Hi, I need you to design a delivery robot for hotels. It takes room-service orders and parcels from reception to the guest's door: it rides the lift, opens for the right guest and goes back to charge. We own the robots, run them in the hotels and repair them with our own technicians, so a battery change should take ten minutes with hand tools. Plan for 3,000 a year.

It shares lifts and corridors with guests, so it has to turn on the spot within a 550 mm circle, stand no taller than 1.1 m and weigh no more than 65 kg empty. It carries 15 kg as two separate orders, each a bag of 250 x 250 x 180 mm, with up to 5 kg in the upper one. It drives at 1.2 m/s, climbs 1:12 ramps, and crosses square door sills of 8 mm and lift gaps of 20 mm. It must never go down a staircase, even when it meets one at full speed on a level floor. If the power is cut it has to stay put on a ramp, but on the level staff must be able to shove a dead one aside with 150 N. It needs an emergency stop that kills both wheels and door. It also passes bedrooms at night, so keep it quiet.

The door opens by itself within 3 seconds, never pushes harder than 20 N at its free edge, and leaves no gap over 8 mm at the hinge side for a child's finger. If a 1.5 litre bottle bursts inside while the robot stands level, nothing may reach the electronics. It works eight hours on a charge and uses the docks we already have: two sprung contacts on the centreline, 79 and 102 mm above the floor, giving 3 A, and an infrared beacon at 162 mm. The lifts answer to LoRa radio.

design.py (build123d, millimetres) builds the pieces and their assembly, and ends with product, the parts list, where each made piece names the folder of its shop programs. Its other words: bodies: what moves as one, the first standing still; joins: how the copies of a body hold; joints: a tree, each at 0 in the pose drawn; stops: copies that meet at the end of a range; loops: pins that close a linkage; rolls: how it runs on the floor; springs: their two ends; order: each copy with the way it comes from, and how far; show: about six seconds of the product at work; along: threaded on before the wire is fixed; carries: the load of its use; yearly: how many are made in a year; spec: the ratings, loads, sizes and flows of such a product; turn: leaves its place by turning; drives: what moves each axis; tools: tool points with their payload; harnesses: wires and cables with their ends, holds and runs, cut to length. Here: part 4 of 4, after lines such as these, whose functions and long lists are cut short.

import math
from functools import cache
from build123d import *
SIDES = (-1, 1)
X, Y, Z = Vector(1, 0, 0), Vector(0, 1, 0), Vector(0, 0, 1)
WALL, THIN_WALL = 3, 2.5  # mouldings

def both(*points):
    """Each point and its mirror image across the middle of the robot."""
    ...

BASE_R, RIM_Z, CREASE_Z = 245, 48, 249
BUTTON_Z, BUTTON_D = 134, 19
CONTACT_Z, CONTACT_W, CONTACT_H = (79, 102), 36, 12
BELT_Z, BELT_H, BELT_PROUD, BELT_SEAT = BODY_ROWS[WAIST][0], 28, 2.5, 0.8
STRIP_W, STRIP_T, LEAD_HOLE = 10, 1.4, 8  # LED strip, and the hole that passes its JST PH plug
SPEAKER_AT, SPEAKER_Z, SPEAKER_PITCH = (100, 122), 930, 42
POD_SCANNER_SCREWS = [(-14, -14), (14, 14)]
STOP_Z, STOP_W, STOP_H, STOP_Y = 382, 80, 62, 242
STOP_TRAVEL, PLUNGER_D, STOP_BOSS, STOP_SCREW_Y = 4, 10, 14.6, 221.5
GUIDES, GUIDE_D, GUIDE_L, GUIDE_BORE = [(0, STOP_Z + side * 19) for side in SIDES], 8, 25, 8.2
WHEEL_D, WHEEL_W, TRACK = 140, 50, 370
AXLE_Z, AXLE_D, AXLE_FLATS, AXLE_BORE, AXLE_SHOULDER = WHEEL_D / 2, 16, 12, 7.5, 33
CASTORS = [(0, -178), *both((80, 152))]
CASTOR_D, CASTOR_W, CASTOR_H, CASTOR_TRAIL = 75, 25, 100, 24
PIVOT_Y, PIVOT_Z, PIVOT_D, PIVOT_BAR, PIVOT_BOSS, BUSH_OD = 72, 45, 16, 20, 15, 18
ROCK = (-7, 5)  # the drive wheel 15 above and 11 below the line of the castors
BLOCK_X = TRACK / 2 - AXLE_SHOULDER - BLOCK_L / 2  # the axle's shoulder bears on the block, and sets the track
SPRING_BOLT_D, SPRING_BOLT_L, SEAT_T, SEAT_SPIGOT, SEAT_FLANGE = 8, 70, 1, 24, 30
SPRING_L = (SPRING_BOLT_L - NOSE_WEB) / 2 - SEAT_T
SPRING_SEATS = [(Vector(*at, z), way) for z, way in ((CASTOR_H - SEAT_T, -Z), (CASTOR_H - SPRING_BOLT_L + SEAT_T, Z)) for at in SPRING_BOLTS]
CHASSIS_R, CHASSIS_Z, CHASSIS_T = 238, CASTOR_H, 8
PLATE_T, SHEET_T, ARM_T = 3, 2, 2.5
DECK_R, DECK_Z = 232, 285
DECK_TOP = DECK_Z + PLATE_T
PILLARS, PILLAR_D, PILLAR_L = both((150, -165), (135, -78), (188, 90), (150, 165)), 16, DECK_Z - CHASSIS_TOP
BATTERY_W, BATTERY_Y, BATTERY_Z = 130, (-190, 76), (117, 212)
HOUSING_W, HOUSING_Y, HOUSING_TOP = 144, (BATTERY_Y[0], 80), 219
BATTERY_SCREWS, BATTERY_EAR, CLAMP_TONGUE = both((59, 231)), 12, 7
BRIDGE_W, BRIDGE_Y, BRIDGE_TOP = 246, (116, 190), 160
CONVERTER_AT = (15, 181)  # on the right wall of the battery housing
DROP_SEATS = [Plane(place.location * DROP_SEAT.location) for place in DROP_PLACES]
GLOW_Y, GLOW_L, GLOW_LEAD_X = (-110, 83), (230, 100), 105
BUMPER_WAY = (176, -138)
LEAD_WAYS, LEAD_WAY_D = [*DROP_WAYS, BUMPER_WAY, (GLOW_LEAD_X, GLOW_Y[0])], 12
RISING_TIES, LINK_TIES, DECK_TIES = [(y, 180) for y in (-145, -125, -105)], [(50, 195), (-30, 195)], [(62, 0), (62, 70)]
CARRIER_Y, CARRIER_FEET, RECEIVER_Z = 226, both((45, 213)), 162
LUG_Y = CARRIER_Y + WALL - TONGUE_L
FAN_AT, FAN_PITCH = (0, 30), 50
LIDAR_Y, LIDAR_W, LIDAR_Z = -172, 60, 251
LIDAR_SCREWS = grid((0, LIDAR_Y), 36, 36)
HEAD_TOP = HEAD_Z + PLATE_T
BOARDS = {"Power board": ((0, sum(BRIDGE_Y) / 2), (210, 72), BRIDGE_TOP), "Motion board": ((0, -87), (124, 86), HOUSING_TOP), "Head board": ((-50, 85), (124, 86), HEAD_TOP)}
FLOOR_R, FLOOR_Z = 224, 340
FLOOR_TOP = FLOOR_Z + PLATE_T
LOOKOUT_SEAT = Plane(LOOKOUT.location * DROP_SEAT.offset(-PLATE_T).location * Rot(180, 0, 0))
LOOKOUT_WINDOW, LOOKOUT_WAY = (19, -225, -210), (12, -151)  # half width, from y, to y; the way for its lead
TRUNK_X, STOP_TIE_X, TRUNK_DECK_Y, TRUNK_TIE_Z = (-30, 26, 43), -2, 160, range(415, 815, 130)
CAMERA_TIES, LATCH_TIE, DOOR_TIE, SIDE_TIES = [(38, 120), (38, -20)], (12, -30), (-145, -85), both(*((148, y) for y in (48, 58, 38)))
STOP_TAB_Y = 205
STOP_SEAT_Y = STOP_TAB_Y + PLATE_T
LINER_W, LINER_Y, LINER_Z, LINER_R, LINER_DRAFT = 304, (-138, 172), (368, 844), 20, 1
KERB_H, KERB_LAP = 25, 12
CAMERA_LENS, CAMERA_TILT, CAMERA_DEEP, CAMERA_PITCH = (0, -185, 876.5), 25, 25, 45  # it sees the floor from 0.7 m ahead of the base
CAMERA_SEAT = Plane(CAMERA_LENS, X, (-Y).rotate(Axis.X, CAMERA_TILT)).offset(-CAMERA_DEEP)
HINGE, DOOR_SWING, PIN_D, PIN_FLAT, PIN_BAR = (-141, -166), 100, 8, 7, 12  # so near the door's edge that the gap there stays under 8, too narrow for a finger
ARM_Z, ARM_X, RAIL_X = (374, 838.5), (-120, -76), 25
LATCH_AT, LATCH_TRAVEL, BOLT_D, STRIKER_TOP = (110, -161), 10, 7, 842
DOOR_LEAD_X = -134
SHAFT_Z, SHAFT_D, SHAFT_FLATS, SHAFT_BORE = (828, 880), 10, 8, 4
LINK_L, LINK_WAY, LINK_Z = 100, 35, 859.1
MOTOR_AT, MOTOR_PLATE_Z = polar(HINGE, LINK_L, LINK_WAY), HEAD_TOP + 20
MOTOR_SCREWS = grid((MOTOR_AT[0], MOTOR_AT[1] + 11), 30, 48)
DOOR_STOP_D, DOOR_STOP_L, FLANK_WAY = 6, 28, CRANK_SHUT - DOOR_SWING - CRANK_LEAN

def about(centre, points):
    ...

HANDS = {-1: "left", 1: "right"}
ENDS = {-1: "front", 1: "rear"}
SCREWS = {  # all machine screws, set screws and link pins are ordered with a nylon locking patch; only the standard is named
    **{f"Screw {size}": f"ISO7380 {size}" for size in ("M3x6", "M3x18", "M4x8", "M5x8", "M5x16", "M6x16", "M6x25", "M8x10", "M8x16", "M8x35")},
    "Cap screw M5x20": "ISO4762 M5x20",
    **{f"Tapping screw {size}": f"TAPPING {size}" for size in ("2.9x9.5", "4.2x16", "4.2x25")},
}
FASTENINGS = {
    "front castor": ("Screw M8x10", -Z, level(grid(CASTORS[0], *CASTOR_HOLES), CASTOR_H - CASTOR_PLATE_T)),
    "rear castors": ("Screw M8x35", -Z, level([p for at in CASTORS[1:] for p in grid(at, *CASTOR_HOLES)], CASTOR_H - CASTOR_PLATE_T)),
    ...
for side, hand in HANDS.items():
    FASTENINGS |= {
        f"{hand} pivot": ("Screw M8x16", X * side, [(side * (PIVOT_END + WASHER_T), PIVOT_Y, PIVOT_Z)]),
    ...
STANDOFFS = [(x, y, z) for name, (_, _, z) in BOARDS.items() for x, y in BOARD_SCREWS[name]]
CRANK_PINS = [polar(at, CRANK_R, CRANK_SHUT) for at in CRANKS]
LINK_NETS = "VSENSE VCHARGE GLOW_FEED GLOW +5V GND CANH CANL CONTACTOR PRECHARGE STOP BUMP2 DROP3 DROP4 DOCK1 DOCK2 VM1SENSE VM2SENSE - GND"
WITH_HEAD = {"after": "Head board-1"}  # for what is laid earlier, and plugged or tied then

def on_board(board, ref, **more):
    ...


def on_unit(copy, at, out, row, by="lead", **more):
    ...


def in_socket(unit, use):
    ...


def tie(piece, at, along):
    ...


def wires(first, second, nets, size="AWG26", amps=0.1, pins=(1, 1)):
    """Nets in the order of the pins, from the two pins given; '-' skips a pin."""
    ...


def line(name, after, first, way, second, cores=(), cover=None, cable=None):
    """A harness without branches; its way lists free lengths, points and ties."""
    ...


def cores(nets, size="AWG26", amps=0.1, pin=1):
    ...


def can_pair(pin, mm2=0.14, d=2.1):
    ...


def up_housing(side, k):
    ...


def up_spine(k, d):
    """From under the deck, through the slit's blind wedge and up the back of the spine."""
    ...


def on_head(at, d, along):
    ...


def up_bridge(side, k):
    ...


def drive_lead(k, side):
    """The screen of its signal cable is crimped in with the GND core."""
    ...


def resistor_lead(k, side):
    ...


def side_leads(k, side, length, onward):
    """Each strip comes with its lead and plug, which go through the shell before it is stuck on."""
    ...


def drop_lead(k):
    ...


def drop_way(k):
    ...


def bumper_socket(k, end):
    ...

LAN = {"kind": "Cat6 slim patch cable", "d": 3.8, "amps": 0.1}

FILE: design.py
HARNESSES = [
    line("Battery", "@battery", on_unit("Battery-1", (28, BATTERY_Y[1], 202), Y, X, pitch=5), [100, (12, 112, 228)], on_board("Power", "J1"), cores("GND +48V", "AWG12 silicone", 13)),
    line("Battery data", "@battery", in_socket("Battery", "data"), [140, (-27, 120, 208), (-31, 168, 210)], on_board("Power", "J17"), cable=can_pair(1)),
    line("Power button", "@battery", on_unit("Power button-1", (0, CARRIER_Y - 18, BUTTON_Z), -Y, X),
         [65, tie("Board bridge", (0, sum(BRIDGE_Y) / 2, BRIDGE_TOP - PLATE_T - 1.6), -Y), 110, (0, 106, 160), (0, 96, 192)], in_socket("Battery", "switch"), cores("WAKE WAKE_RETURN", "AWG24"), "twisted"),
    {"name": "Charging", "after": "Panel nut-1",
     "ends": {"board": on_board("Power", "J5", after="Power board-1"),
              **{pole: on_unit(f"Charging contact-{k + 1}", (0, LUG_Y, CONTACT_Z[k]), (X + Z).normalized(), -Y, "ring M4") for k, pole in enumerate(("minus", "plus"))}},
     "runs": [["minus", 160, (18, 214, 104), (30, 205, 160), (30, 194, 205), "board"], ["plus", 140, (24, 214, 130), (35, 205, 165), (35, 194, 205), "board"]],
     "wires": wires("minus", "board", "GND", "AWG18 silicone", 3) + wires("plus", "board", "CHARGE", "AWG18 silicone", 3, (1, 2))},
    line("Converter input", "Converter-1", on_unit("Converter-1", (90, CONVERTER_AT[0] + 37, 190), Y, Z), [140, (96, 110, 196), (90, 150, 208)], on_board("Power", "J4"), cores("CONVERTER GND", "AWG18", 2.5), "twisted"),
    line("Converter output", "Motion board-1", on_unit("Converter-1", (90, CONVERTER_AT[0] - 37, 190), -Y, X), [165, (92, -68, 215), (86, -77, 260), (66, -77, 274)], on_board("Motion", "J1"),
         cores("GND +12V", "AWG16 silicone", 8)),
    resistor_lead(1, -1),
    resistor_lead(2, 1),
    drive_lead(1, -1),
    drive_lead(2, 1),
    line("Emergency stop", "Panel nut-2", on_unit("Emergency stop switch-1", (-7, STOP_TAB_Y - 9, STOP_Z), -X, Z),
         [147, (-20, 198, 366), (-20, 199, 330), (-12, 192, 292), tie("Deck", (STOP_TIE_X, TRUNK_DECK_Y, DECK_Z - 2.6), -Y), 135, (0, 142, 262), (4, 172, 220)],
         on_board("Power", "J7"), cores("COIL_FEED ARMED STOP GND", "AWG24"), "sleeve"),
    line("Link", "Motion board-1", on_board("Power", "J8"),
         [175, (-66, 166, 212), (-94, 125, 216), (-86, 88, 199), tie("Battery housing", (-HOUSING_W / 2 - 3, *LINK_TIES[0]), -Y), 85, tie("Battery housing", (-HOUSING_W / 2 - 3, *LINK_TIES[1]), -Y),
          165, (-84, -76, 218), (-82, -87, 258), (-64, -87, 270)], on_board("Motion", "J5"), cores(LINK_NETS.replace("CANH CANL", "- -")), "braid", can_pair(7)),
    line("Front left drop sensor", "Motion board-1", drop_lead(1), [115, drop_way(1), (-96, -138, 130), up_housing(-1, 0), 135, (-70, -140, 245), (-46, -126, 260)],
         on_board("Motion", "J6", keyed="blue housing"), cores("+5V GND DROP1")),
    line("Front right drop sensor", "Motion board-1", drop_lead(2), [115, drop_way(2), (96, -138, 130), up_housing(1, 0), 140, (70, -141, 245), (42, -130, 262)],
         on_board("Motion", "J7", keyed="white housing"), cores("+5V GND DROP2")),
    {"name": "Rear left drop sensor and bumper", "after": "Power board-1",
     "ends": {"sensor": drop_lead(3), "bumper": bumper_socket(2, 1), "j9": on_board("Power", "J9", keyed="blue housing"), "j12": on_board("Power", "J12")},
     "holds": {"fork": {"at": list(drop_way(3)), "along": list(Z)}, "tie": up_bridge(-1, 1)},
     "runs": [["sensor", 26, "fork"], ["bumper", 86, (-190, 104, 66), (-165, 95, 84), "fork"], ["fork", 116, (-152, 101, 130), (-134, 150, 124), "tie"],
              ["tie", 90, (-112, 162, 194), "j9"], ["tie", 90, (-112, 172, 194), "j12"]],
     "wires": wires("sensor", "j9", "+5V GND DROP3") + wires("bumper", "j12", "BUMP2 GND")},
    line("Rear right drop sensor", "Power board-1", drop_lead(4), [142, drop_way(4), (152, 101, 130), (134, 150, 124), up_bridge(1, 1), 90, (112, 165, 194)],
         on_board("Power", "J10", keyed="white housing"), cores("+5V GND DROP4")),
    line("Dock receiver", "Power board-1", on_unit("Dock receiver-1", (0, CARRIER_Y + WALL, RECEIVER_Z), -Y, X), [75, (-12, 196, 192)], on_board("Power", "J11"), cores("+5V GND DOCK1 DOCK2")),
    line("Front bumper", "Motion board-1", bumper_socket(1, -1), [220, (192, -108, 68), (178, -125, 82), (*BUMPER_WAY, 102), (160, -135, 128), up_housing(1, 1), 120, (72, -124, 245), (52, -122, 258)],
         on_board("Motion", "J8"), cores("BUMP1 GND")),
    line("Front underglow", "Motion board-1", on_unit("Underglow strip-1", (GLOW_LEAD_X, GLOW_Y[0], CHASSIS_Z), Z, X), [95, (98, -108, 130), up_housing(1, 2), 110, (74, -105, 245), (62, -105, 256)],
         on_board("Motion", "J9"), cores("GLOW_FEED GLOW")),
    line("Rear underglow", "Power board-1", on_unit("Rear underglow strip-1", (-6, GLOW_Y[1] + STRIP_W / 2, CHASSIS_Z - 1.8), Y, X), [160, (-6, 103, 115), (-10, 108, 175), (-14, 124, 204)],
         on_board("Power", "J13", keyed="blue housing"), cores("GLOW_FEED GLOW"), "sleeve"),
    line("Computer", "Motion board-1", in_socket("Computer", "supply"), [85, (-37, -52, 254), (-22, -56, 268)], on_board("Motion", "J2"), cores("COMPUTER GND", "AWG22", 2.1), cable=can_pair(4)),
    line("Lidar supply", "@deck", in_socket("Lidar", "supply"), [45, (-12, -125, 263)], on_board("Motion", "J3"), cores("LIDAR GND", amps=0.25)),
    line("Lidar data", "@deck", in_socket("Lidar", "data"), [80], in_socket("Computer", "lidar"), cable=LAN),
    line("Fan", "@deck", on_unit("Fan-1", (-14, FAN_AT[1] - 30, DECK_TOP + 8), -Y, X), [120, (-14, -48, 296), (-14, -64, 278)], on_board("Motion", "J10"), cores("FAN_FEED FAN")),
    line("Floor sensor", "@floor sensor", on_unit("Floor sensor-1", LOOKOUT_SEAT.origin, -LOOKOUT_SEAT.z_dir, X),
         [104, (3, -180, 358), (*LOOKOUT_WAY, FLOOR_TOP), {"by": "tape", "on": "Cargo floor-1", "at": [LOOKOUT_WAY[0], -100, FLOOR_Z - 1.7], "along": list(Y)}, 150, (16, -58, 320), (22, -72, 285)],
         on_board("Motion", "J11", after="@floor"), cores("+5V GND FLOOR_TX FLOOR_RX"), "sleeve"),
    line("Trunk", "@spine", on_board("Motion", "J4"),
         [90, (44, -46, 274), tie("Deck", (*DECK_TIES[0], DECK_Z - 3.3), Y), 75, tie("Deck", (*DECK_TIES[1], DECK_Z - 3.3), Y), 150, (45, 104, 277), (-15, 124, 277),
          *up_spine(0, 6.2), 190, (-30, 197, 855), (-26, 180, 896), (-17, 135, 912)], on_board("Head", "J1", **WITH_HEAD), cores("HEAD>+12V GND", "AWG18", 3.5) + cores("STOP", "AWG22", pin=5), "braid", can_pair(3, 0.34, 2.7)),
    line("Camera data", "@spine", in_socket("Computer", "camera"),
         [85, *up_spine(1, 4), 145, (26, 197, 852), (30, 172, 874), on_head(CAMERA_TIES[0], 4, -Y) | WITH_HEAD, 145, on_head(CAMERA_TIES[1], 4, -Y) | WITH_HEAD, 140],
         in_socket("Depth camera", "data") | {"after": "Depth camera-1"}, cable={"kind": "USB cable", "d": 4, "amps": 0.5}),
    line("Radio data", "@spine", in_socket("Computer", "radio"), [85, *up_spine(2, 3.8), 230, (40, 197, 855), (58, 165, 884), (105, 105, 872)],
         in_socket("Lift radio", "data") | WITH_HEAD, cable=LAN),
    line("Radio supply", "Head board-1", in_socket("Lift radio", "supply"), [125, (58, 18, 876), (15, 58, 896)], on_board("Head", "J10"), cores("PANEL GND", "AWG24", 0.2), "twisted"),
    *side_leads(1, -1, 98, [(-128, 64, 866)]),
    *side_leads(2, 1, 185, [(125, 62, 860), (70, 68, 862)]),
    line("Door motor", "@door drive", in_socket("Door motor", "bus"), [120, (-57, 30, 898)], on_board("Head", "J2"), cores("DOOR GND", "AWG22", 1.6) + cores("CANH CANL", pin=4), "twisted"),
    line("Latch", "Latch solenoid-1", on_unit("Latch solenoid-1", (LATCH_AT[0], LATCH_AT[1] + 9, HEAD_TOP + 22), Y, X), [175, (85, -120, 878), (25, -75, 870), on_head(LATCH_TIE, 3.2, Y), 115, (-3, 38, 894)],
         on_board("Head", "J3"), cores("DOOR LATCH", "AWG24", 0.42) + cores("BOLT GND", "AWG24", pin=3), "twisted"),
    line("Door light", "@door drive", on_unit("Door light-1", (DOOR_LEAD_X, -176, BELT_Z), Y, X),
         [60, (DOOR_LEAD_X, -166, 650), {"by": "glue", "on": "Door skin-1", "at": [DOOR_LEAD_X, -172.6, 690], "along": list(Z)}, 305, (*HINGE, SHAFT_Z[0] - 15), (*HINGE, SHAFT_Z[1] + 4),
          (-141, -152, 895), (-143, -120, 884), on_head(DOOR_TIE, 2, Y), 175, (-132, -35, 862), (-112, 48, 890)],
         on_board("Head", "J8", fitted_in_place=True), cores("LIGHTS BELT", "AWG28 silicone", 0.13)),
    line("Touch panel", "@door drive", in_socket("Touch panel", "supply"), [145, (-62, 30, 922), (-50, 75, 915)], on_board("Head", "J9"), cores("PANEL GND", "AWG24", 0.7) + cores("PANEL_TX PANEL_RX", pin=3)),
    line("Speaker", "Speaker-1", on_unit("Speaker-1", (SPEAKER_AT[0] - 20, SPEAKER_AT[1], SPEAKER_Z - 22), -X, Y), [95, (46, 100, 925)], in_socket("Touch panel", "speaker"),
         cores("AUDIO_P AUDIO_N", amps=1), "twisted"),
]


# The product

WHITE, GREY, SMOKE, OPAL = "#f1f1f4 plastic", "#7d8088 plastic", "#15161a plastic", "#bfe9ff plastic"
STEEL, POWDER = "mild steel S235", "dark grey paint"
HUB_MOTOR = "servo hub motor 48 V 5.5 A with built-in drive and magnetic encoder, 8.5 N m, tyre 140 x 50, spring-applied brake 4 N m"
CASTOR = "quiet swivel castor, 100 high, polyurethane wheel 75 x 25, plate 67 x 77, for 75 kg"
DOOR_MOTOR = "geared servo 12 V 1.6 A with absolute encoder, current limit and CAN, spur gears 200:1, 8 rpm at 3.5 N m, D shaft 8"
LATCH = "solenoid bolt 12 V 5 W, stroke 10, spring return, with a contact that closes when the bolt is home"
STOP = "emergency stop switch 16 mm, push to latch and pull to release, 2 NC, steel stem with M3 cross hole, with leads"


def made(material, finish, *names):
    return {name: {"folder": name.lower().replace(" ", "_"), "material": material, "finish": finish} for name in names}


def bought(name, material, finish, grams, threads=(), **more):
    return {"bought": name, "material": material, "finish": finish, "grams": grams, **({"threads": list(threads)} if threads else {}), **more}


def threads(d, points, start, end, male=False):
    return [{"male": male, "d": d, "pitch": {3: 0.5, 4: 0.7, 5: 0.8, 6: 1, 16: 1}[d], "from": [x, y, start], "to": [x, y, end]} for x, y in points]


def copies(name, *numbers):
    return [f"{name}-{n}" for n in numbers]


def every(name, count):
    return copies(name, *range(1, count + 1))


def four(name, side):
    return every(name, 8)[:4] if side < 0 else every(name, 8)[4:]


def screws_of(use):
    size, _, points = FASTENINGS[use]
    uses = list(FASTENINGS)
    first = 1 + sum(len(FASTENINGS[u][2]) for u in uses[: uses.index(use)] if FASTENINGS[u][0] == size)
    return copies(size, *range(first, first + len(points)))


def put(names, way=None, travel=40):
    names = [names] if isinstance(names, str) else names
    return {"put": names, **({"from": list(way), "travel": travel} if way is not None else {})}


def fasten(use):
    return put(screws_of(use), FASTENINGS[use][1], 45 if use == "rear castors" else 35)


def group(name, *steps):
    return {"group": name, "steps": list(steps)}


def board_steps(name):
    standoffs = [f"Board standoff-{n}" for n, at in enumerate(STANDOFFS, 1) if at[2] == BOARDS[name][2]]
    return [put(standoffs, Z), put(f"{name}-1", Z, 80), fasten(name)]


def hub_parts(k):
    return [f"Hub motor stator-{k}", f"Hub motor brake-{k}", *copies("Hub motor bearing", 2 * k - 1, 2 * k)]


def castor_parts(k):
    return [f"Castor {part}-{k}" for part in ("plate", "fork", "wheel")]


def on_side(use, side):
    return [name for name, at in zip(screws_of(use), FASTENINGS[use][2]) if at[0] * side > 0]


def pivot_steps(k, side, hand):
    return [put(f"Shaft hanger-{k}", X * side, 100),
            group(f"{hand} block", put(f"Wheel block-{k}"), put(f"Rocker bush-{2 * k - 1}", -X), put(f"Rocker bush-{2 * k}", X)), put(f"@{hand} block", X * side, 70),
            put(f"Pivot washer-{k}", X * side), fasten(f"{hand} pivot")]


def side_steps(k, side):
    hand = HANDS[side]
    name, out = hand.capitalize(), X * side
    return [group(f"{hand} side", put(f"{name} shell-1"), put([f"Side light-{k}", f"Pod light-{k}", f"Pod scanner-{k}"], out, 60), fasten(f"{hand} scanner"),
                  put(f"{name} belt lens-1", out, 80), group(f"{hand} pod", put(f"{name} pod-1"), put(f"{name} pod lens-1", -out, 60)), put(f"@{hand} pod", out, 70), fasten(f"{hand} pod")),
            put(f"@{hand} side", out, 300), fasten(f"{hand} shell")]


def hinge(name, on, moves, at, axis, **more):
    return {"name": name, "type": "hinge", "on": on, "moves": moves, "at": list(at), "axis": list(axis), **more}


def slide(name, moves, at, axis, travel, **more):
    return {"name": name, "type": "slide", "on": "frame", "moves": moves, "at": list(at), "axis": list(axis), "range": travel, **more}


DRIVES = [(1, -1, "left"), (2, 1, "right")]
CASTOR_NAMES, CASTOR_BEARERS = ["front castor", "left castor", "right castor"], ["frame", "left rocker", "right rocker"]
HOOD_SLEEVES, GLOW_STRIPS = copies("Peg sleeve", 9, 10), ["Underglow strip-1", "Rear underglow strip-1"]

product = {
    "name": "Hotel delivery robot",
    "yearly": 3000,
    "pieces": {
        **made("ABS V0", WHITE, "Front base cover", "Rear base cover", "Front hatch", "Rear hatch", "Slit floor"),  # round the battery and the power board
        **made("ABS", WHITE, "Slit roof", "Left shell", "Right shell", "Left pod", "Right pod", "Rear frame", "Sill", "Door skin", "Door panel", "Liner", "Bay kerb"),
        **made("PC-ABS", GREY, "Top cover", "Camera hood"),
        **made("ABS V0", "black plastic", "Contact carrier"),
        **made("ABS", "#c4232b plastic", "Emergency stop pad"),
        **made("PC", OPAL, "Left belt lens", "Right belt lens", "Door lens", "Left pod lens", "Right pod lens"),
        **made("PC", SMOKE, "Camera window"),
        **made("PC V0", SMOKE, "Dock window"),
        **made("acrylic", "#0f5878 plastic", "Badge"),
        **made("acrylic", "#b9b4b2 plastic", "Poster pane"),
        **made(STEEL, POWDER, "Chassis plate", "Deck", "Cargo floor", "Top frame", "Spine", "Riser", "Battery housing", "Battery tray", "Battery clamp", "Lidar bracket", "Board bridge"),
        **made(STEEL, "zinc steel", "Hinge arm", "Striker", "Door link", "Motor plate", "Rocker plate", "Sensor bracket"),
        **made("spring steel", "blackened steel", "Rocker spring"),
        **made("stainless steel 303", "stainless steel", "Rocker shaft", "Hinge pin"),
        **made("alloy steel 42CrMo4", "blackened steel", "Door shaft", "Door lever", "Crank"),  # from quenched and tempered stock
        **made("aluminium 6061-T6", "aluminium", "Shaft hanger", "Wheel block", "Castor pad", "Axle cap", "Pillar"),
        **made("aluminium 6063-T6", "aluminium", "Upright"),
        **made("aluminium 5052-H32", "white paint", "Shelf", "Bay rack"),
        **made("brass C360", "nickel", "Charging contact"),
        **made("FR4", "green", *BOARDS),
        "Hub motor stator": bought(HUB_MOTOR, "steel", "steel", 1700),
        "Hub motor bearing": bought(HUB_MOTOR, "steel", "steel", 40),
        "Hub motor brake": bought(HUB_MOTOR, "steel", "steel", 350),
        "Hub motor rotor": bought(HUB_MOTOR, "aluminium", "black paint", 1400),
        "Tyre": bought(HUB_MOTOR, "rubber", "black rubber", 320),
        "Castor plate": bought(CASTOR, "zinc steel", "zinc steel", 153),
        "Castor fork": bought(CASTOR, "zinc steel", "zinc steel", 194),
        "Castor wheel": bought(CASTOR, "rubber", "dark grey rubber", 87),
        "Rocker bush": bought("flanged plain bush 16 x 18 x 17, flange 24, plastic", "filled pa6 with solid lubricant", "dark grey plastic", 1.6),
        "Pivot washer": bought("large washer ISO 7093, 8.4 x 24 x 2", "stainless steel", "stainless steel", 6.3),
        "Spring bolt": bought(f"shoulder screw ISO 7379, {SPRING_BOLT_D} x {SPRING_BOLT_L}, M6", "steel", "blackened steel", 35, threads(6, [(0, 0)], 0, 11, male=True)),
        "Spring seat": bought(f"spring seat, bore 8.2, spigot {SEAT_SPIGOT}, flange {SEAT_FLANGE}", "zinc steel", "zinc steel", 18),
        "Hinge bush": bought("flanged plain bush 8 x 10 x 5.5, flange 15, plastic", "filled pa6 with solid lubricant", "dark grey plastic", 0.4),
        "Shaft bush": bought("flanged plain bush 10 x 12 x 5, flange 18, plastic", "filled pa6 with solid lubricant", "dark grey plastic", 0.5),
        "Link bush": bought("flanged plain bush 6 x 8 x 4, flange 12, plastic", "filled pa6 with solid lubricant", "dark grey plastic", 0.2),
        "Buffer": bought("push-in rubber buffer 16 x 7, 70 Shore A, for a hole of 6.6", "rubber", "black rubber", 2),
        "Grommet": bought("push-in rubber grommet, bore 8, for a hole of 12 in 3 mm sheet", "rubber", "black rubber", 1),
        "Cable bush": bought("push-in rubber cable bush, bore 9, for a hole of 12", "rubber", "black rubber", 0.7),
        "Peg sleeve": bought("flanged rubber sleeve, bore 3.5, for a hole of 7", "rubber", "black rubber", 0.3),
        "Access plug": bought("blind silicone grommet for a hole of 10 in a wall of 3", "silicone", "#f1f1f4 rubber", 0.5),
        "Sprue plug": bought("blind silicone grommet for a hole of 5 in a wall of 3", "silicone", "#f1f1f4 rubber", 0.2),
        "Clinch nut": bought("self-clinching nut M4 for 2 mm sheet", "steel", "zinc steel", 0.8, threads(4, [(0, 0)], -1.9, 2.2)),
        "Hatch insert": bought("flanged knurled press-in insert M4 for plastics, for a hole of 5.6", "brass", "brass", 0.9, threads(4, [(0, 0)], -2.2, 2)),
        "Door seal": bought("self-adhesive soft polyurethane foam tape in a waterproof skin, 4 wide, 6 thick", "foam", "dark grey foam", 2),
        "Sill seal": bought("self-adhesive closed-cell EPDM foam tape, 6 wide, 3 thick", "foam", "dark grey foam", 0.8),
        "Battery pad": bought("self-adhesive flame-retardant closed-cell CR foam pad 80 x 20, 6 thick", "foam", "dark grey foam", 1.6),
        "Bumper edge": bought("pressure-sensitive safety edge 14 x 4, self-adhesive, with socket", "rubber", "#1440b0 rubber", 50),
        "Battery": bought("lithium-ion battery pack 48 V 20 Ah, 20 A and 40 A for 10 s, with BMS protection, fuse, thermistor, switch input and CAN port", "aluminium", "#22354f paint", 6200),
        "Computer": bought("fanless computer 12 V 25 W with CAN, 2 LAN and USB 3", "aluminium", "black paint", 750),
        "Converter": bought("potted DC-DC converter 48 V to 12 V 10 A, with leads", "aluminium", "aluminium", 280),
        "Braking resistor": bought("aluminium-housed braking resistor 22 ohm 50 W, with leads", "aluminium", "brass", 35),
        "Fan": bought("ball-bearing fan 12 V 1.2 W, 60 square, 15 thick, 28 m3/h, with leads", "pbt, glass-filled", "black plastic", 41),
        "Lidar": bought("2D lidar 270 degrees 25 m, 12 V 3 W, Ethernet", "aluminium", SMOKE, 220, threads(3, about((0, LIDAR_Y), LIDAR_SCREWS), 0, 6)),
        "Pod scanner": bought("miniature 2D laser scanner 12 m, 5 V 1 W, serial", "pc", SMOKE, 60, threads(3, POD_SCANNER_SCREWS, 0, 7)),
        "Depth camera": bought("stereo depth camera 90 x 22 x 25, USB-C, 5 V 2 W", "aluminium", "black paint", 72, threads(3, both((CAMERA_PITCH / 2, 0)), 0, 5)),
        "Drop sensor": bought("infrared drop sensor 5 V 0.1 W", "abs", "black plastic", 4),
        "Floor sensor": bought("time-of-flight sensor, a row of 8 zones over 50 x 6 degrees, 2 m, 60 Hz, 5 V 0.3 W, serial, with lead", "abs", "black plastic", 5),
        "Dock receiver": bought("infrared dock beacon receiver 5 V 0.1 W", "pc", SMOKE, 7, threads(3, both((15, 0)), 0, 6)),
        "Touch panel": bought("8 inch touch panel computer with audio amplifier, 12 V 8 W", "glass", "#0c0d12 plastic", 420),
        "Speaker": bought("voice loudspeaker 4 ohm 5 W, square frame 52, with leads", "zinc steel", "black paint", 106),
        "Lift radio": bought("LoRa, 4G and WLAN radio modem with aerials, 12 V 2 W", "aluminium", "black paint", 130),
        "Power button": bought("latching metal push button 16 mm, high head 19, with leads", "stainless steel", "stainless steel", 30, threads(16, [(0, 0)], 0, -10, male=True)),
        "Emergency stop switch": bought(STOP, "pa6", "black plastic", 9, threads(16, [(0, 0)], 0, -10, male=True)),
        "Emergency stop plunger": bought(STOP, "steel", "zinc steel", 23, [{"male": False, "d": 3, "pitch": 0.5, **{end: [x, 0, STOP_SCREW_Y - STOP_SEAT_Y] for end, x in (("from", PLUNGER_D / 2), ("to", -PLUNGER_D / 2))}}]),
        "Guide post": bought("round spacer 8 x 25, tapped M4", "stainless steel", "stainless steel", 7.5, threads(4, [(0, 0)], 0, GUIDE_L)),
        "Panel nut": bought("panel nut M16 x 1, 19 across flats", "brass", "nickel", 3, threads(16, [(0, 0)], 0, 3)),
        "Door motor": bought(DOOR_MOTOR, "aluminium", "black paint", 230, threads(4, about(MOTOR_AT, MOTOR_SCREWS), 0, 6)),
        "Door motor shaft": bought(DOOR_MOTOR, "steel", "steel", 19),
        "Latch solenoid": bought(LATCH, "zinc steel", "zinc steel", 75),
        "Latch bolt": bought(LATCH, "steel", "steel", 13),
        "Underglow strip": bought("self-adhesive LED strip in silicone, blue, 12 V 1 W, 230 long", "silicone", "#6a5cff plastic", 9),
        "Rear underglow strip": bought("self-adhesive LED strip in silicone, blue, 12 V 1 W, 100 long", "silicone", "#6a5cff plastic", 4),
        "Side light": bought("self-adhesive LED strip, blue, 12 V 1.5 W, 350 long, with lead and JST PH plug", "silicone", "#58c8ff plastic", 6),
        "Door light": bought("self-adhesive LED strip, blue, 12 V 1.5 W, 300 long", "silicone", "#58c8ff plastic", 5),
        "Pod light": bought("self-adhesive LED strip in silicone, blue, 12 V 0.3 W, 60 long, with lead and JST PH plug", "silicone", "#58c8ff plastic", 2),
        "Board standoff": bought("brass board standoff M3, 8 high, stud 3", "brass", "brass", 1.6, threads(3, [(0, 0)], 0, -3, male=True) + threads(3, [(0, 0)], 8, 2)),
        "Motor standoff": bought("brass standoff M3, 20 high, stud 3", "brass", "brass", 4.3, threads(3, [(0, 0)], 0, -3, male=True) + threads(3, [(0, 0)], 20, 14)),
        "Link pin": bought("low-head shoulder screw 6 x 4, M5", "steel", "blackened steel", 4, threads(5, [(0, 0)], 0, 7, male=True)),
        "Door stop pin": bought(f"slotted spring pin ISO 8752, {DOOR_STOP_D} x {DOOR_STOP_L}", "spring steel", "blackened steel", 4),
        "Set screw": {"bought": "ISO4026 M4x5"},
        **{name: {"bought": standard} for name, standard in SCREWS.items()},
    },
    "bodies": {
        "frame": ["Chassis plate-1"],
        **{f"{hand} rocker": [*(f"{name}-{k}" for name in ("Wheel block", "Rocker plate", "Castor pad", "Axle cap")), f"Castor plate-{k + 1}", *hub_parts(k), *copies("Rocker bush", 2 * k - 1, 2 * k),
                              *screws_of(f"{hand} axle cap"), *on_side("rocker plates", side), *on_side("rear castors", side)] for k, side, hand in DRIVES},
        **{f"{hand} wheel": [f"Hub motor rotor-{k}", f"Tyre-{k}"] for k, _, hand in DRIVES},
        **{f"{name} {part}": [f"Castor {part}-{k}"] for k, name in enumerate(CASTOR_NAMES, 1) for part in ("fork", "wheel")},
        "door": ["Door skin-1", "Door panel-1", "Door lens-1", "Door light-1", "Badge-1", "Hinge arm-1", "Striker-1", "Hinge bush-1", "Door shaft-1", *every("Door lever", 2),
                 *every("Set screw", 2), "Link pin-2", *screws_of("door panel"), *screws_of("door lever")],
        "crank": ["Crank-1", "Set screw-3", "Link pin-1", "Door motor shaft-1"],
        "link": ["Door link-1", *every("Link bush", 2)],
        "bolt": ["Latch bolt-1"],
        "stop pad": ["Emergency stop pad-1", "Emergency stop plunger-1", *screws_of("stop pad")],
    },
    "joins": [
        *([f"Rocker bush-{n}", f"Wheel block-{(n + 1) // 2}", "press"] for n in range(1, 5)),
        *([buffer, "Chassis plate-1", "press"] for buffer in every("Buffer", 4)),
        *([bush, seat, "press"] for bush, seat in (("Hinge bush-1", "Hinge arm-1"), ("Shaft bush-1", "Top frame-1"), ("Hinge bush-2", "Motor plate-1"))),
        *([nut, "Spine-1", "press"] for nut in every("Clinch nut", 2)),  # clinched: the sheet flows into a knurled undercut
        *([plug, "Liner-1", "press"] for plug in every("Access plug", 8)),
        *([bush, "Door link-1", "press"] for bush in every("Link bush", 2)),
        *([bush, "Chassis plate-1", "press"] for bush in every("Cable bush", len(LEAD_WAYS))),
        ["Door stop pin-1", "Motor plate-1", "press"],
        *([strip, "Chassis plate-1", "glue"] for strip in GLOW_STRIPS),
        *([pad, seat, "glue"] for pad, seat in zip(every("Battery pad", 3), ("Battery-1", "Battery housing-1", "Battery tray-1"))),
        *([f"Hatch insert-{n}", f"{end} hatch-1", "press"] for n, end in enumerate(("Front", "Front", "Rear", "Rear"), 1)),
        *([sleeve, f"{ENDS[end].capitalize()} {piece}-1", "press"] for end in SIDES for sleeve in four("Peg sleeve", end) for piece in ("hatch", "base cover")),
        *([f"Bumper edge-{k}", f"{end} base cover-1", "glue"] for k, end in ((1, "Front"), (2, "Rear"))),
        *([part, f"{hand} shell-1", "glue"] for k, hand in ((1, "Left"), (2, "Right")) for part in (f"Side light-{k}", f"Pod light-{k}", f"{hand} belt lens-1")),
        *([f"{hand} pod lens-1", f"{hand} pod-1", "glue"] for hand in ("Left", "Right")),
        ["Dock window-1", "Rear hatch-1", "glue"],
        ["Poster pane-1", "Rear frame-1", "glue"],  # on double-sided tape, which is not drawn
        *([piece, "Liner-1", "glue"] for piece in ("Bay kerb-1", "Sill seal-1", "Door seal-1")),
        ["Sprue plug-1", "Liner-1", "press"],
        ["Shelf-1", "Liner-1", "rests"],
        ["Bay rack-1", "Liner-1", "rests"],
        ["Door light-1", "Door skin-1", "glue"],
        ["Door lens-1", "Door skin-1", "glue"],
        ["Badge-1", "Door lens-1", "glue"],
        ["Touch panel-1", "Top cover-1", "glue"],  # on elastic double-sided tape, which is not drawn
        *([sleeve, piece, "press"] for sleeve in HOOD_SLEEVES for piece in ("Camera hood-1", "Top cover-1")),
        ["Camera window-1", "Camera hood-1", "glue"],
    ],
    "joints": [
        # a rocker turns only where the floor is uneven
        *(hinge(f"{hand} suspension", "frame", f"{hand} rocker", (side * BLOCK_X, PIVOT_Y, PIVOT_Z), X, range=list(ROCK), holds_by="load") for _, side, hand in DRIVES),
        *(hinge(f"{hand} wheel", f"{hand} rocker", f"{hand} wheel", (side * TRACK / 2, 0, AXLE_Z), X) for _, side, hand in DRIVES),
        *(hinge(f"{name} swivel", on, f"{name} fork", (*at, CHASSIS_Z - 10), Z) for name, on, at in zip(CASTOR_NAMES, CASTOR_BEARERS, CASTORS)),
        *(hinge(f"{name} roll", f"{name} fork", f"{name} wheel", (x, y - CASTOR_TRAIL, CASTOR_D / 2), X) for name, (x, y) in zip(CASTOR_NAMES, CASTORS)),
        slide("latch", "bolt", (*LATCH_AT, HEAD_TOP), Z, [0, LATCH_TRAVEL]),
        hinge("door", "frame", "door", (*HINGE, BELT_Z), -Z, range=[0, DOOR_SWING], after={"latch": LATCH_TRAVEL}),
        hinge("door crank", "frame", "crank", (*MOTOR_AT, MOTOR_PLATE_Z), -Z),
        hinge("door link", "crank", "link", (*CRANK_PINS[0], LINK_Z), Z),
        slide("emergency stop", "stop pad", (0, STOP_TAB_Y, STOP_Z), -Y, [0, STOP_TRAVEL], holds_by=["Emergency stop switch-1", "Emergency stop plunger-1"]),
    ],
    "springs": [{"copy": f"Rocker spring-{n}", "from": ["frame", list(at)], "to": [f"{'left' if at.X < 0 else 'right'} rocker", list(at + way * SPRING_L)]} for n, (at, way) in enumerate(SPRING_SEATS, 1)],
    "loops": [{"between": ["link", "door"], "at": [*CRANK_PINS[1], LINK_Z], "axis": list(Z)}],
    "stops": [
        *({"joint": f"{hand} suspension", "at": ROCK[0], "between": [f"Axle cap-{k}", f"Buffer-{k + 2}"]} for k, _, hand in DRIVES),
        *({"joint": f"{hand} suspension", "at": ROCK[1], "between": [f"Rocker plate-{k}", f"Buffer-{k}"]} for k, _, hand in DRIVES),
        {"joint": "door", "at": 0, "between": ["Door skin-1", "Top frame-1"]},
        {"joint": "door", "at": DOOR_SWING, "between": ["Door lever-1", "Door stop pin-1"]},
        *({"joint": "latch", "at": at, "between": ["Latch bolt-1", "Latch solenoid-1"]} for at in (0, LATCH_TRAVEL)),
        *({"joint": "emergency stop", "at": at, "between": ["Emergency stop plunger-1", "Emergency stop switch-1"]} for at in (0, STOP_TRAVEL)),
    ],
    "rolls": {"along": list(-Y), "wheels": [*([f"{hand} wheel", f"Tyre-{k}"] for k, _, hand in DRIVES), *([f"{name} roll", f"Castor wheel-{k}"] for k, name in enumerate(CASTOR_NAMES, 1))]},
    "drives": [
        *({"joint": f"{hand} wheel", "by": [f"Hub motor stator-{k}", f"Hub motor rotor-{k}"], "rated": 8.5, "peak": 25.5, "speed": 982, "brake": True} for k, _, hand in DRIVES),  # 1.2 m/s
        {"joint": "door", "by": ["Door motor-1", "Door motor shaft-1"], "rated": 3.5, "peak": 3.5, "speed": 48, "brake": False},
        {"joint": "latch", "by": ["Latch solenoid-1", "Latch bolt-1"], "rated": 3, "peak": 5, "speed": 200, "brake": False},
    ],
    "tools": [{"on": "Liner-1", "at": [0, 20, LINER_Z[0] + 6], "payload_kg": 15}],
    "carries": [{"on": ["Bay rack-1"], "newtons": 100}, {"on": ["Shelf-1"], "newtons": 50}],
    "harnesses": HARNESSES,
    "order": [
        put("Chassis plate-1"), put(every("Cable bush", len(LEAD_WAYS)) + every("Buffer", 2), Z), put(copies("Buffer", 3, 4), -Z),
        group("pivot", put("Rocker shaft-1"), *(step for drive in DRIVES for step in pivot_steps(*drive))),
        put("@pivot", -Z, 60), fasten("hangers"), put(copies("Set screw", 4, 5), -Z),
        put(every("Rocker plate", 2), Z), fasten("rocker plates"),
        put(every("Castor pad", 2), -Z), *(put(castor_parts(k), -Z) for k in (1, 2, 3)), fasten("front castor"), fasten("rear castors"),
        put(every("Spring seat", 2), -Z), put(every("Rocker spring", 2), -Z),
        *(step for k, _, hand in DRIVES for step in (put([*hub_parts(k), f"Hub motor rotor-{k}", f"Tyre-{k}"], -Z, 150), put(f"Axle cap-{k}", -Z, 80), fasten(f"{hand} axle cap"))),
        put(copies("Rocker spring", 3, 4), -Z), put(copies("Spring seat", 3, 4), -Z), put(every("Spring bolt", 2), -Z, 90),
        *(step for k in range(1, 5) for step in (
            group(f"drop sensor {k}", put(f"Sensor bracket-{k}"), put(f"Drop sensor-{k}", DROP_SEATS[k - 1].z_dir), fasten(f"drop sensor {k}")), put(f"@drop sensor {k}", -Z))),
        fasten("sensor brackets"), put(GLOW_STRIPS, -Z),
        put("Board bridge-1", Z, 60), fasten("bridge"),
        put(every("Braking resistor", 2), Z), fasten("resistor"),
        group("contacts", put("Contact carrier-1"), put([*every("Charging contact", 2), "Dock receiver-1", "Power button-1"], Y), put("Panel nut-1", -Y), fasten("contacts"), fasten("lugs"), fasten("receiver")),
        put("@contacts", Z, 60), fasten("carrier"),
        *board_steps("Power board"),
        group("housing", put("Battery housing-1"), put("Battery pad-2", -Z, 120), group("tray", put("Battery tray-1"), put("Battery pad-3", -Y)), put("@tray", -Z, 60),
              fasten("left tray"), fasten("right tray")),
        put("@housing", Z, 100), fasten("housing"), put("Converter-1", X), fasten("converter"),
        put("Computer-1", Z), fasten("computer"),
        *board_steps("Motion board"),
        group("battery", put("Battery-1"), put("Battery pad-1", Z)), put("@battery", -Y, 320),
        {"put": ["Battery clamp-1"], "path": [[0, 0, CLAMP_TONGUE + 1], [0, -60, 0]]}, fasten("battery"),
        put(every("Pillar", len(PILLARS)), Z, 200), fasten("pillar feet"),
        group("deck", put("Deck-1"), put([*every("Riser", 3), "Fan-1"], Z), fasten("riser feet"), fasten("fan"),
              group("lidar", put("Lidar bracket-1"), put("Lidar-1", Z), fasten("lidar")), put("@lidar", -Z, 80), fasten("lidar bracket")),
        put("@deck", Z, 100), fasten("deck"),
        put("Slit floor-1", Z, 80), fasten("slit floor"),
        group("floor", put("Cargo floor-1"), put([*every("Upright", 4), "Hinge pin-1"], Z), fasten("upright feet"), put("Slit roof-1", -Z), fasten("slit roof"),
              group("floor sensor", put("Sensor bracket-5"), put("Floor sensor-1", LOOKOUT_SEAT.z_dir), fasten("floor sensor")), put("@floor sensor", Z), fasten("floor sensor bracket")),
        put("@floor", Z, 60), fasten("cargo floor"),
        group("spine", put("Spine-1"), put(every("Clinch nut", 2), -Y)), put("@spine", Z, 60), fasten("spine foot"),
        put(["Emergency stop switch-1", "Emergency stop plunger-1"], Y), put("Panel nut-2", -Y),
        put(every("Guide post", 2), Y), put("Emergency stop pad-1", Y), fasten("stop pad"), fasten("guide posts"),  # the pad lines the posts up
        *(step for k, side, _ in DRIVES for step in side_steps(k, side)),
        group("bay", put("Liner-1"), *(put(four("Access plug", side), X * -side) for side in SIDES), put(["Bay kerb-1", "Sill seal-1", "Sprue plug-1"], -Y), {"put": ["Bay rack-1"], "path": [[0, 0, KERB_H + 2], [0, -340, 0]]}, put("Shelf-1", -Y, 340)),
        put("@bay", Z, 600), fasten("liner"),
        {"put": ["Sill-1"], "path": [[0, 0, 22], [0, -120, 0]]}, fasten("sill"), put("Door seal-1", -Y),
        group("door", put("Door skin-1"), put("Door light-1", -Y), put("Door lens-1", -Y), put("Badge-1", -Y),
              group("arm", put("Hinge arm-1"), put(["Hinge bush-1", "Door lever-2"], -Z), put("Door shaft-1", Z), put("Set screw-2", -Y), fasten("door lever")),
              put("@arm", Y, 60), put("Striker-1", Y, 60), put("Door panel-1", Y, 100), fasten("door panel")),

        {"put": ["@door"], "turn": {"at": [*HINGE, ARM_Z[0] + 1.5], "axis": list(X), "angle": 0.5}, "path": [[0, 0, 5.5], [2.2, -1.8, 0], [1, -0.5, 0], [0, -150, 0]]},
        group("head", put("Top frame-1"), put(["Shaft bush-1", *every("Grommet", 2), "Lift radio-1"], Z), fasten("radio")),
        put("@head", Z, 120), fasten("top frame"), fasten("spine head"),
        *board_steps("Head board"),
        put(["Latch solenoid-1", "Latch bolt-1"], Z, 80), fasten("latch"),
        put("Depth camera-1", CAMERA_SEAT.y_dir), fasten("camera"),
        put(every("Motor standoff", 3), Z),
        group("door drive", put("Motor plate-1"), put(["Hinge bush-2", "Door stop pin-1"], -Z), put(["Door motor-1", "Door motor shaft-1"], Z), fasten("door motor"),
              put(["Crank-1", "Door lever-1"], -Z), put("Set screw-3", -Y),
              group("link", put("Door link-1"), put(every("Link bush", 2), Z)), put("@link", -Z), put(every("Link pin", 2), -Z)),
        put("@door drive", Z, 120), fasten("motor plate"), put("Set screw-1", -Y),
        group("top", put("Top cover-1"), put(HOOD_SLEEVES, Y, 10), put("Touch panel-1", Z, 60), put("Speaker-1", -Z, 100), fasten("speaker")),
        put("@top", Z, 120), fasten("top cover"),
        group("hood", put("Camera hood-1"), put("Camera window-1", Y)), put("@hood", -Y),
        group("poster frame", put("Rear frame-1"), put("Poster pane-1", Y)),
        put("@poster frame", Y, 100), fasten("left rear frame"), fasten("right rear frame"),
        *(step for k, end in ((1, -1), (2, 1)) for step in (
            group(f"{ENDS[end]} cover", put(f"{ENDS[end].capitalize()} base cover-1"), put(four("Peg sleeve", end), Y * -end), put(f"Bumper edge-{k}", Y * end, 260)),
            put(f"@{ENDS[end]} cover", Y * end, 300), fasten(f"{ENDS[end]} cover"))),
        group("front hatch", put("Front hatch-1"), put(every("Hatch insert", 2), Z, 8)), put("@front hatch", -Y), fasten("front hatch"),
        group("rear hatch", put("Rear hatch-1"), put(copies("Hatch insert", 3, 4), Z, 8), put("Dock window-1", -Y)), put("@rear hatch", Y, 80), fasten("rear hatch"),
    ],
    "show": [
        {"light": True, "seconds": 0.3},
        {"move": {f"{name} swivel": 180 for name in CASTOR_NAMES}, "seconds": 0.4},
        {"move": {"roll": 600}, "seconds": 1.4},
        {"move": {"latch": LATCH_TRAVEL}, "seconds": 0.2},
        {"move": {"door": DOOR_SWING}, "seconds": 2.1},
        {"move": {"door": 0}, "seconds": 2.1},
        {"move": {"latch": 0, **{f"{name} swivel": 0 for name in CASTOR_NAMES}}, "seconds": 0.4},
        {"move": {"roll": 0}, "seconds": 1.4},
    ],
    "spec": {
        "grams": 61000,
        "size": [2 * BASE_R, 2 * BASE_R, 955],
        "volts": 48,
        "watts": 82,  # at most: the two brakes draw 6 W each, at a stand on the level too
        "run_hours": 8,
    },
}
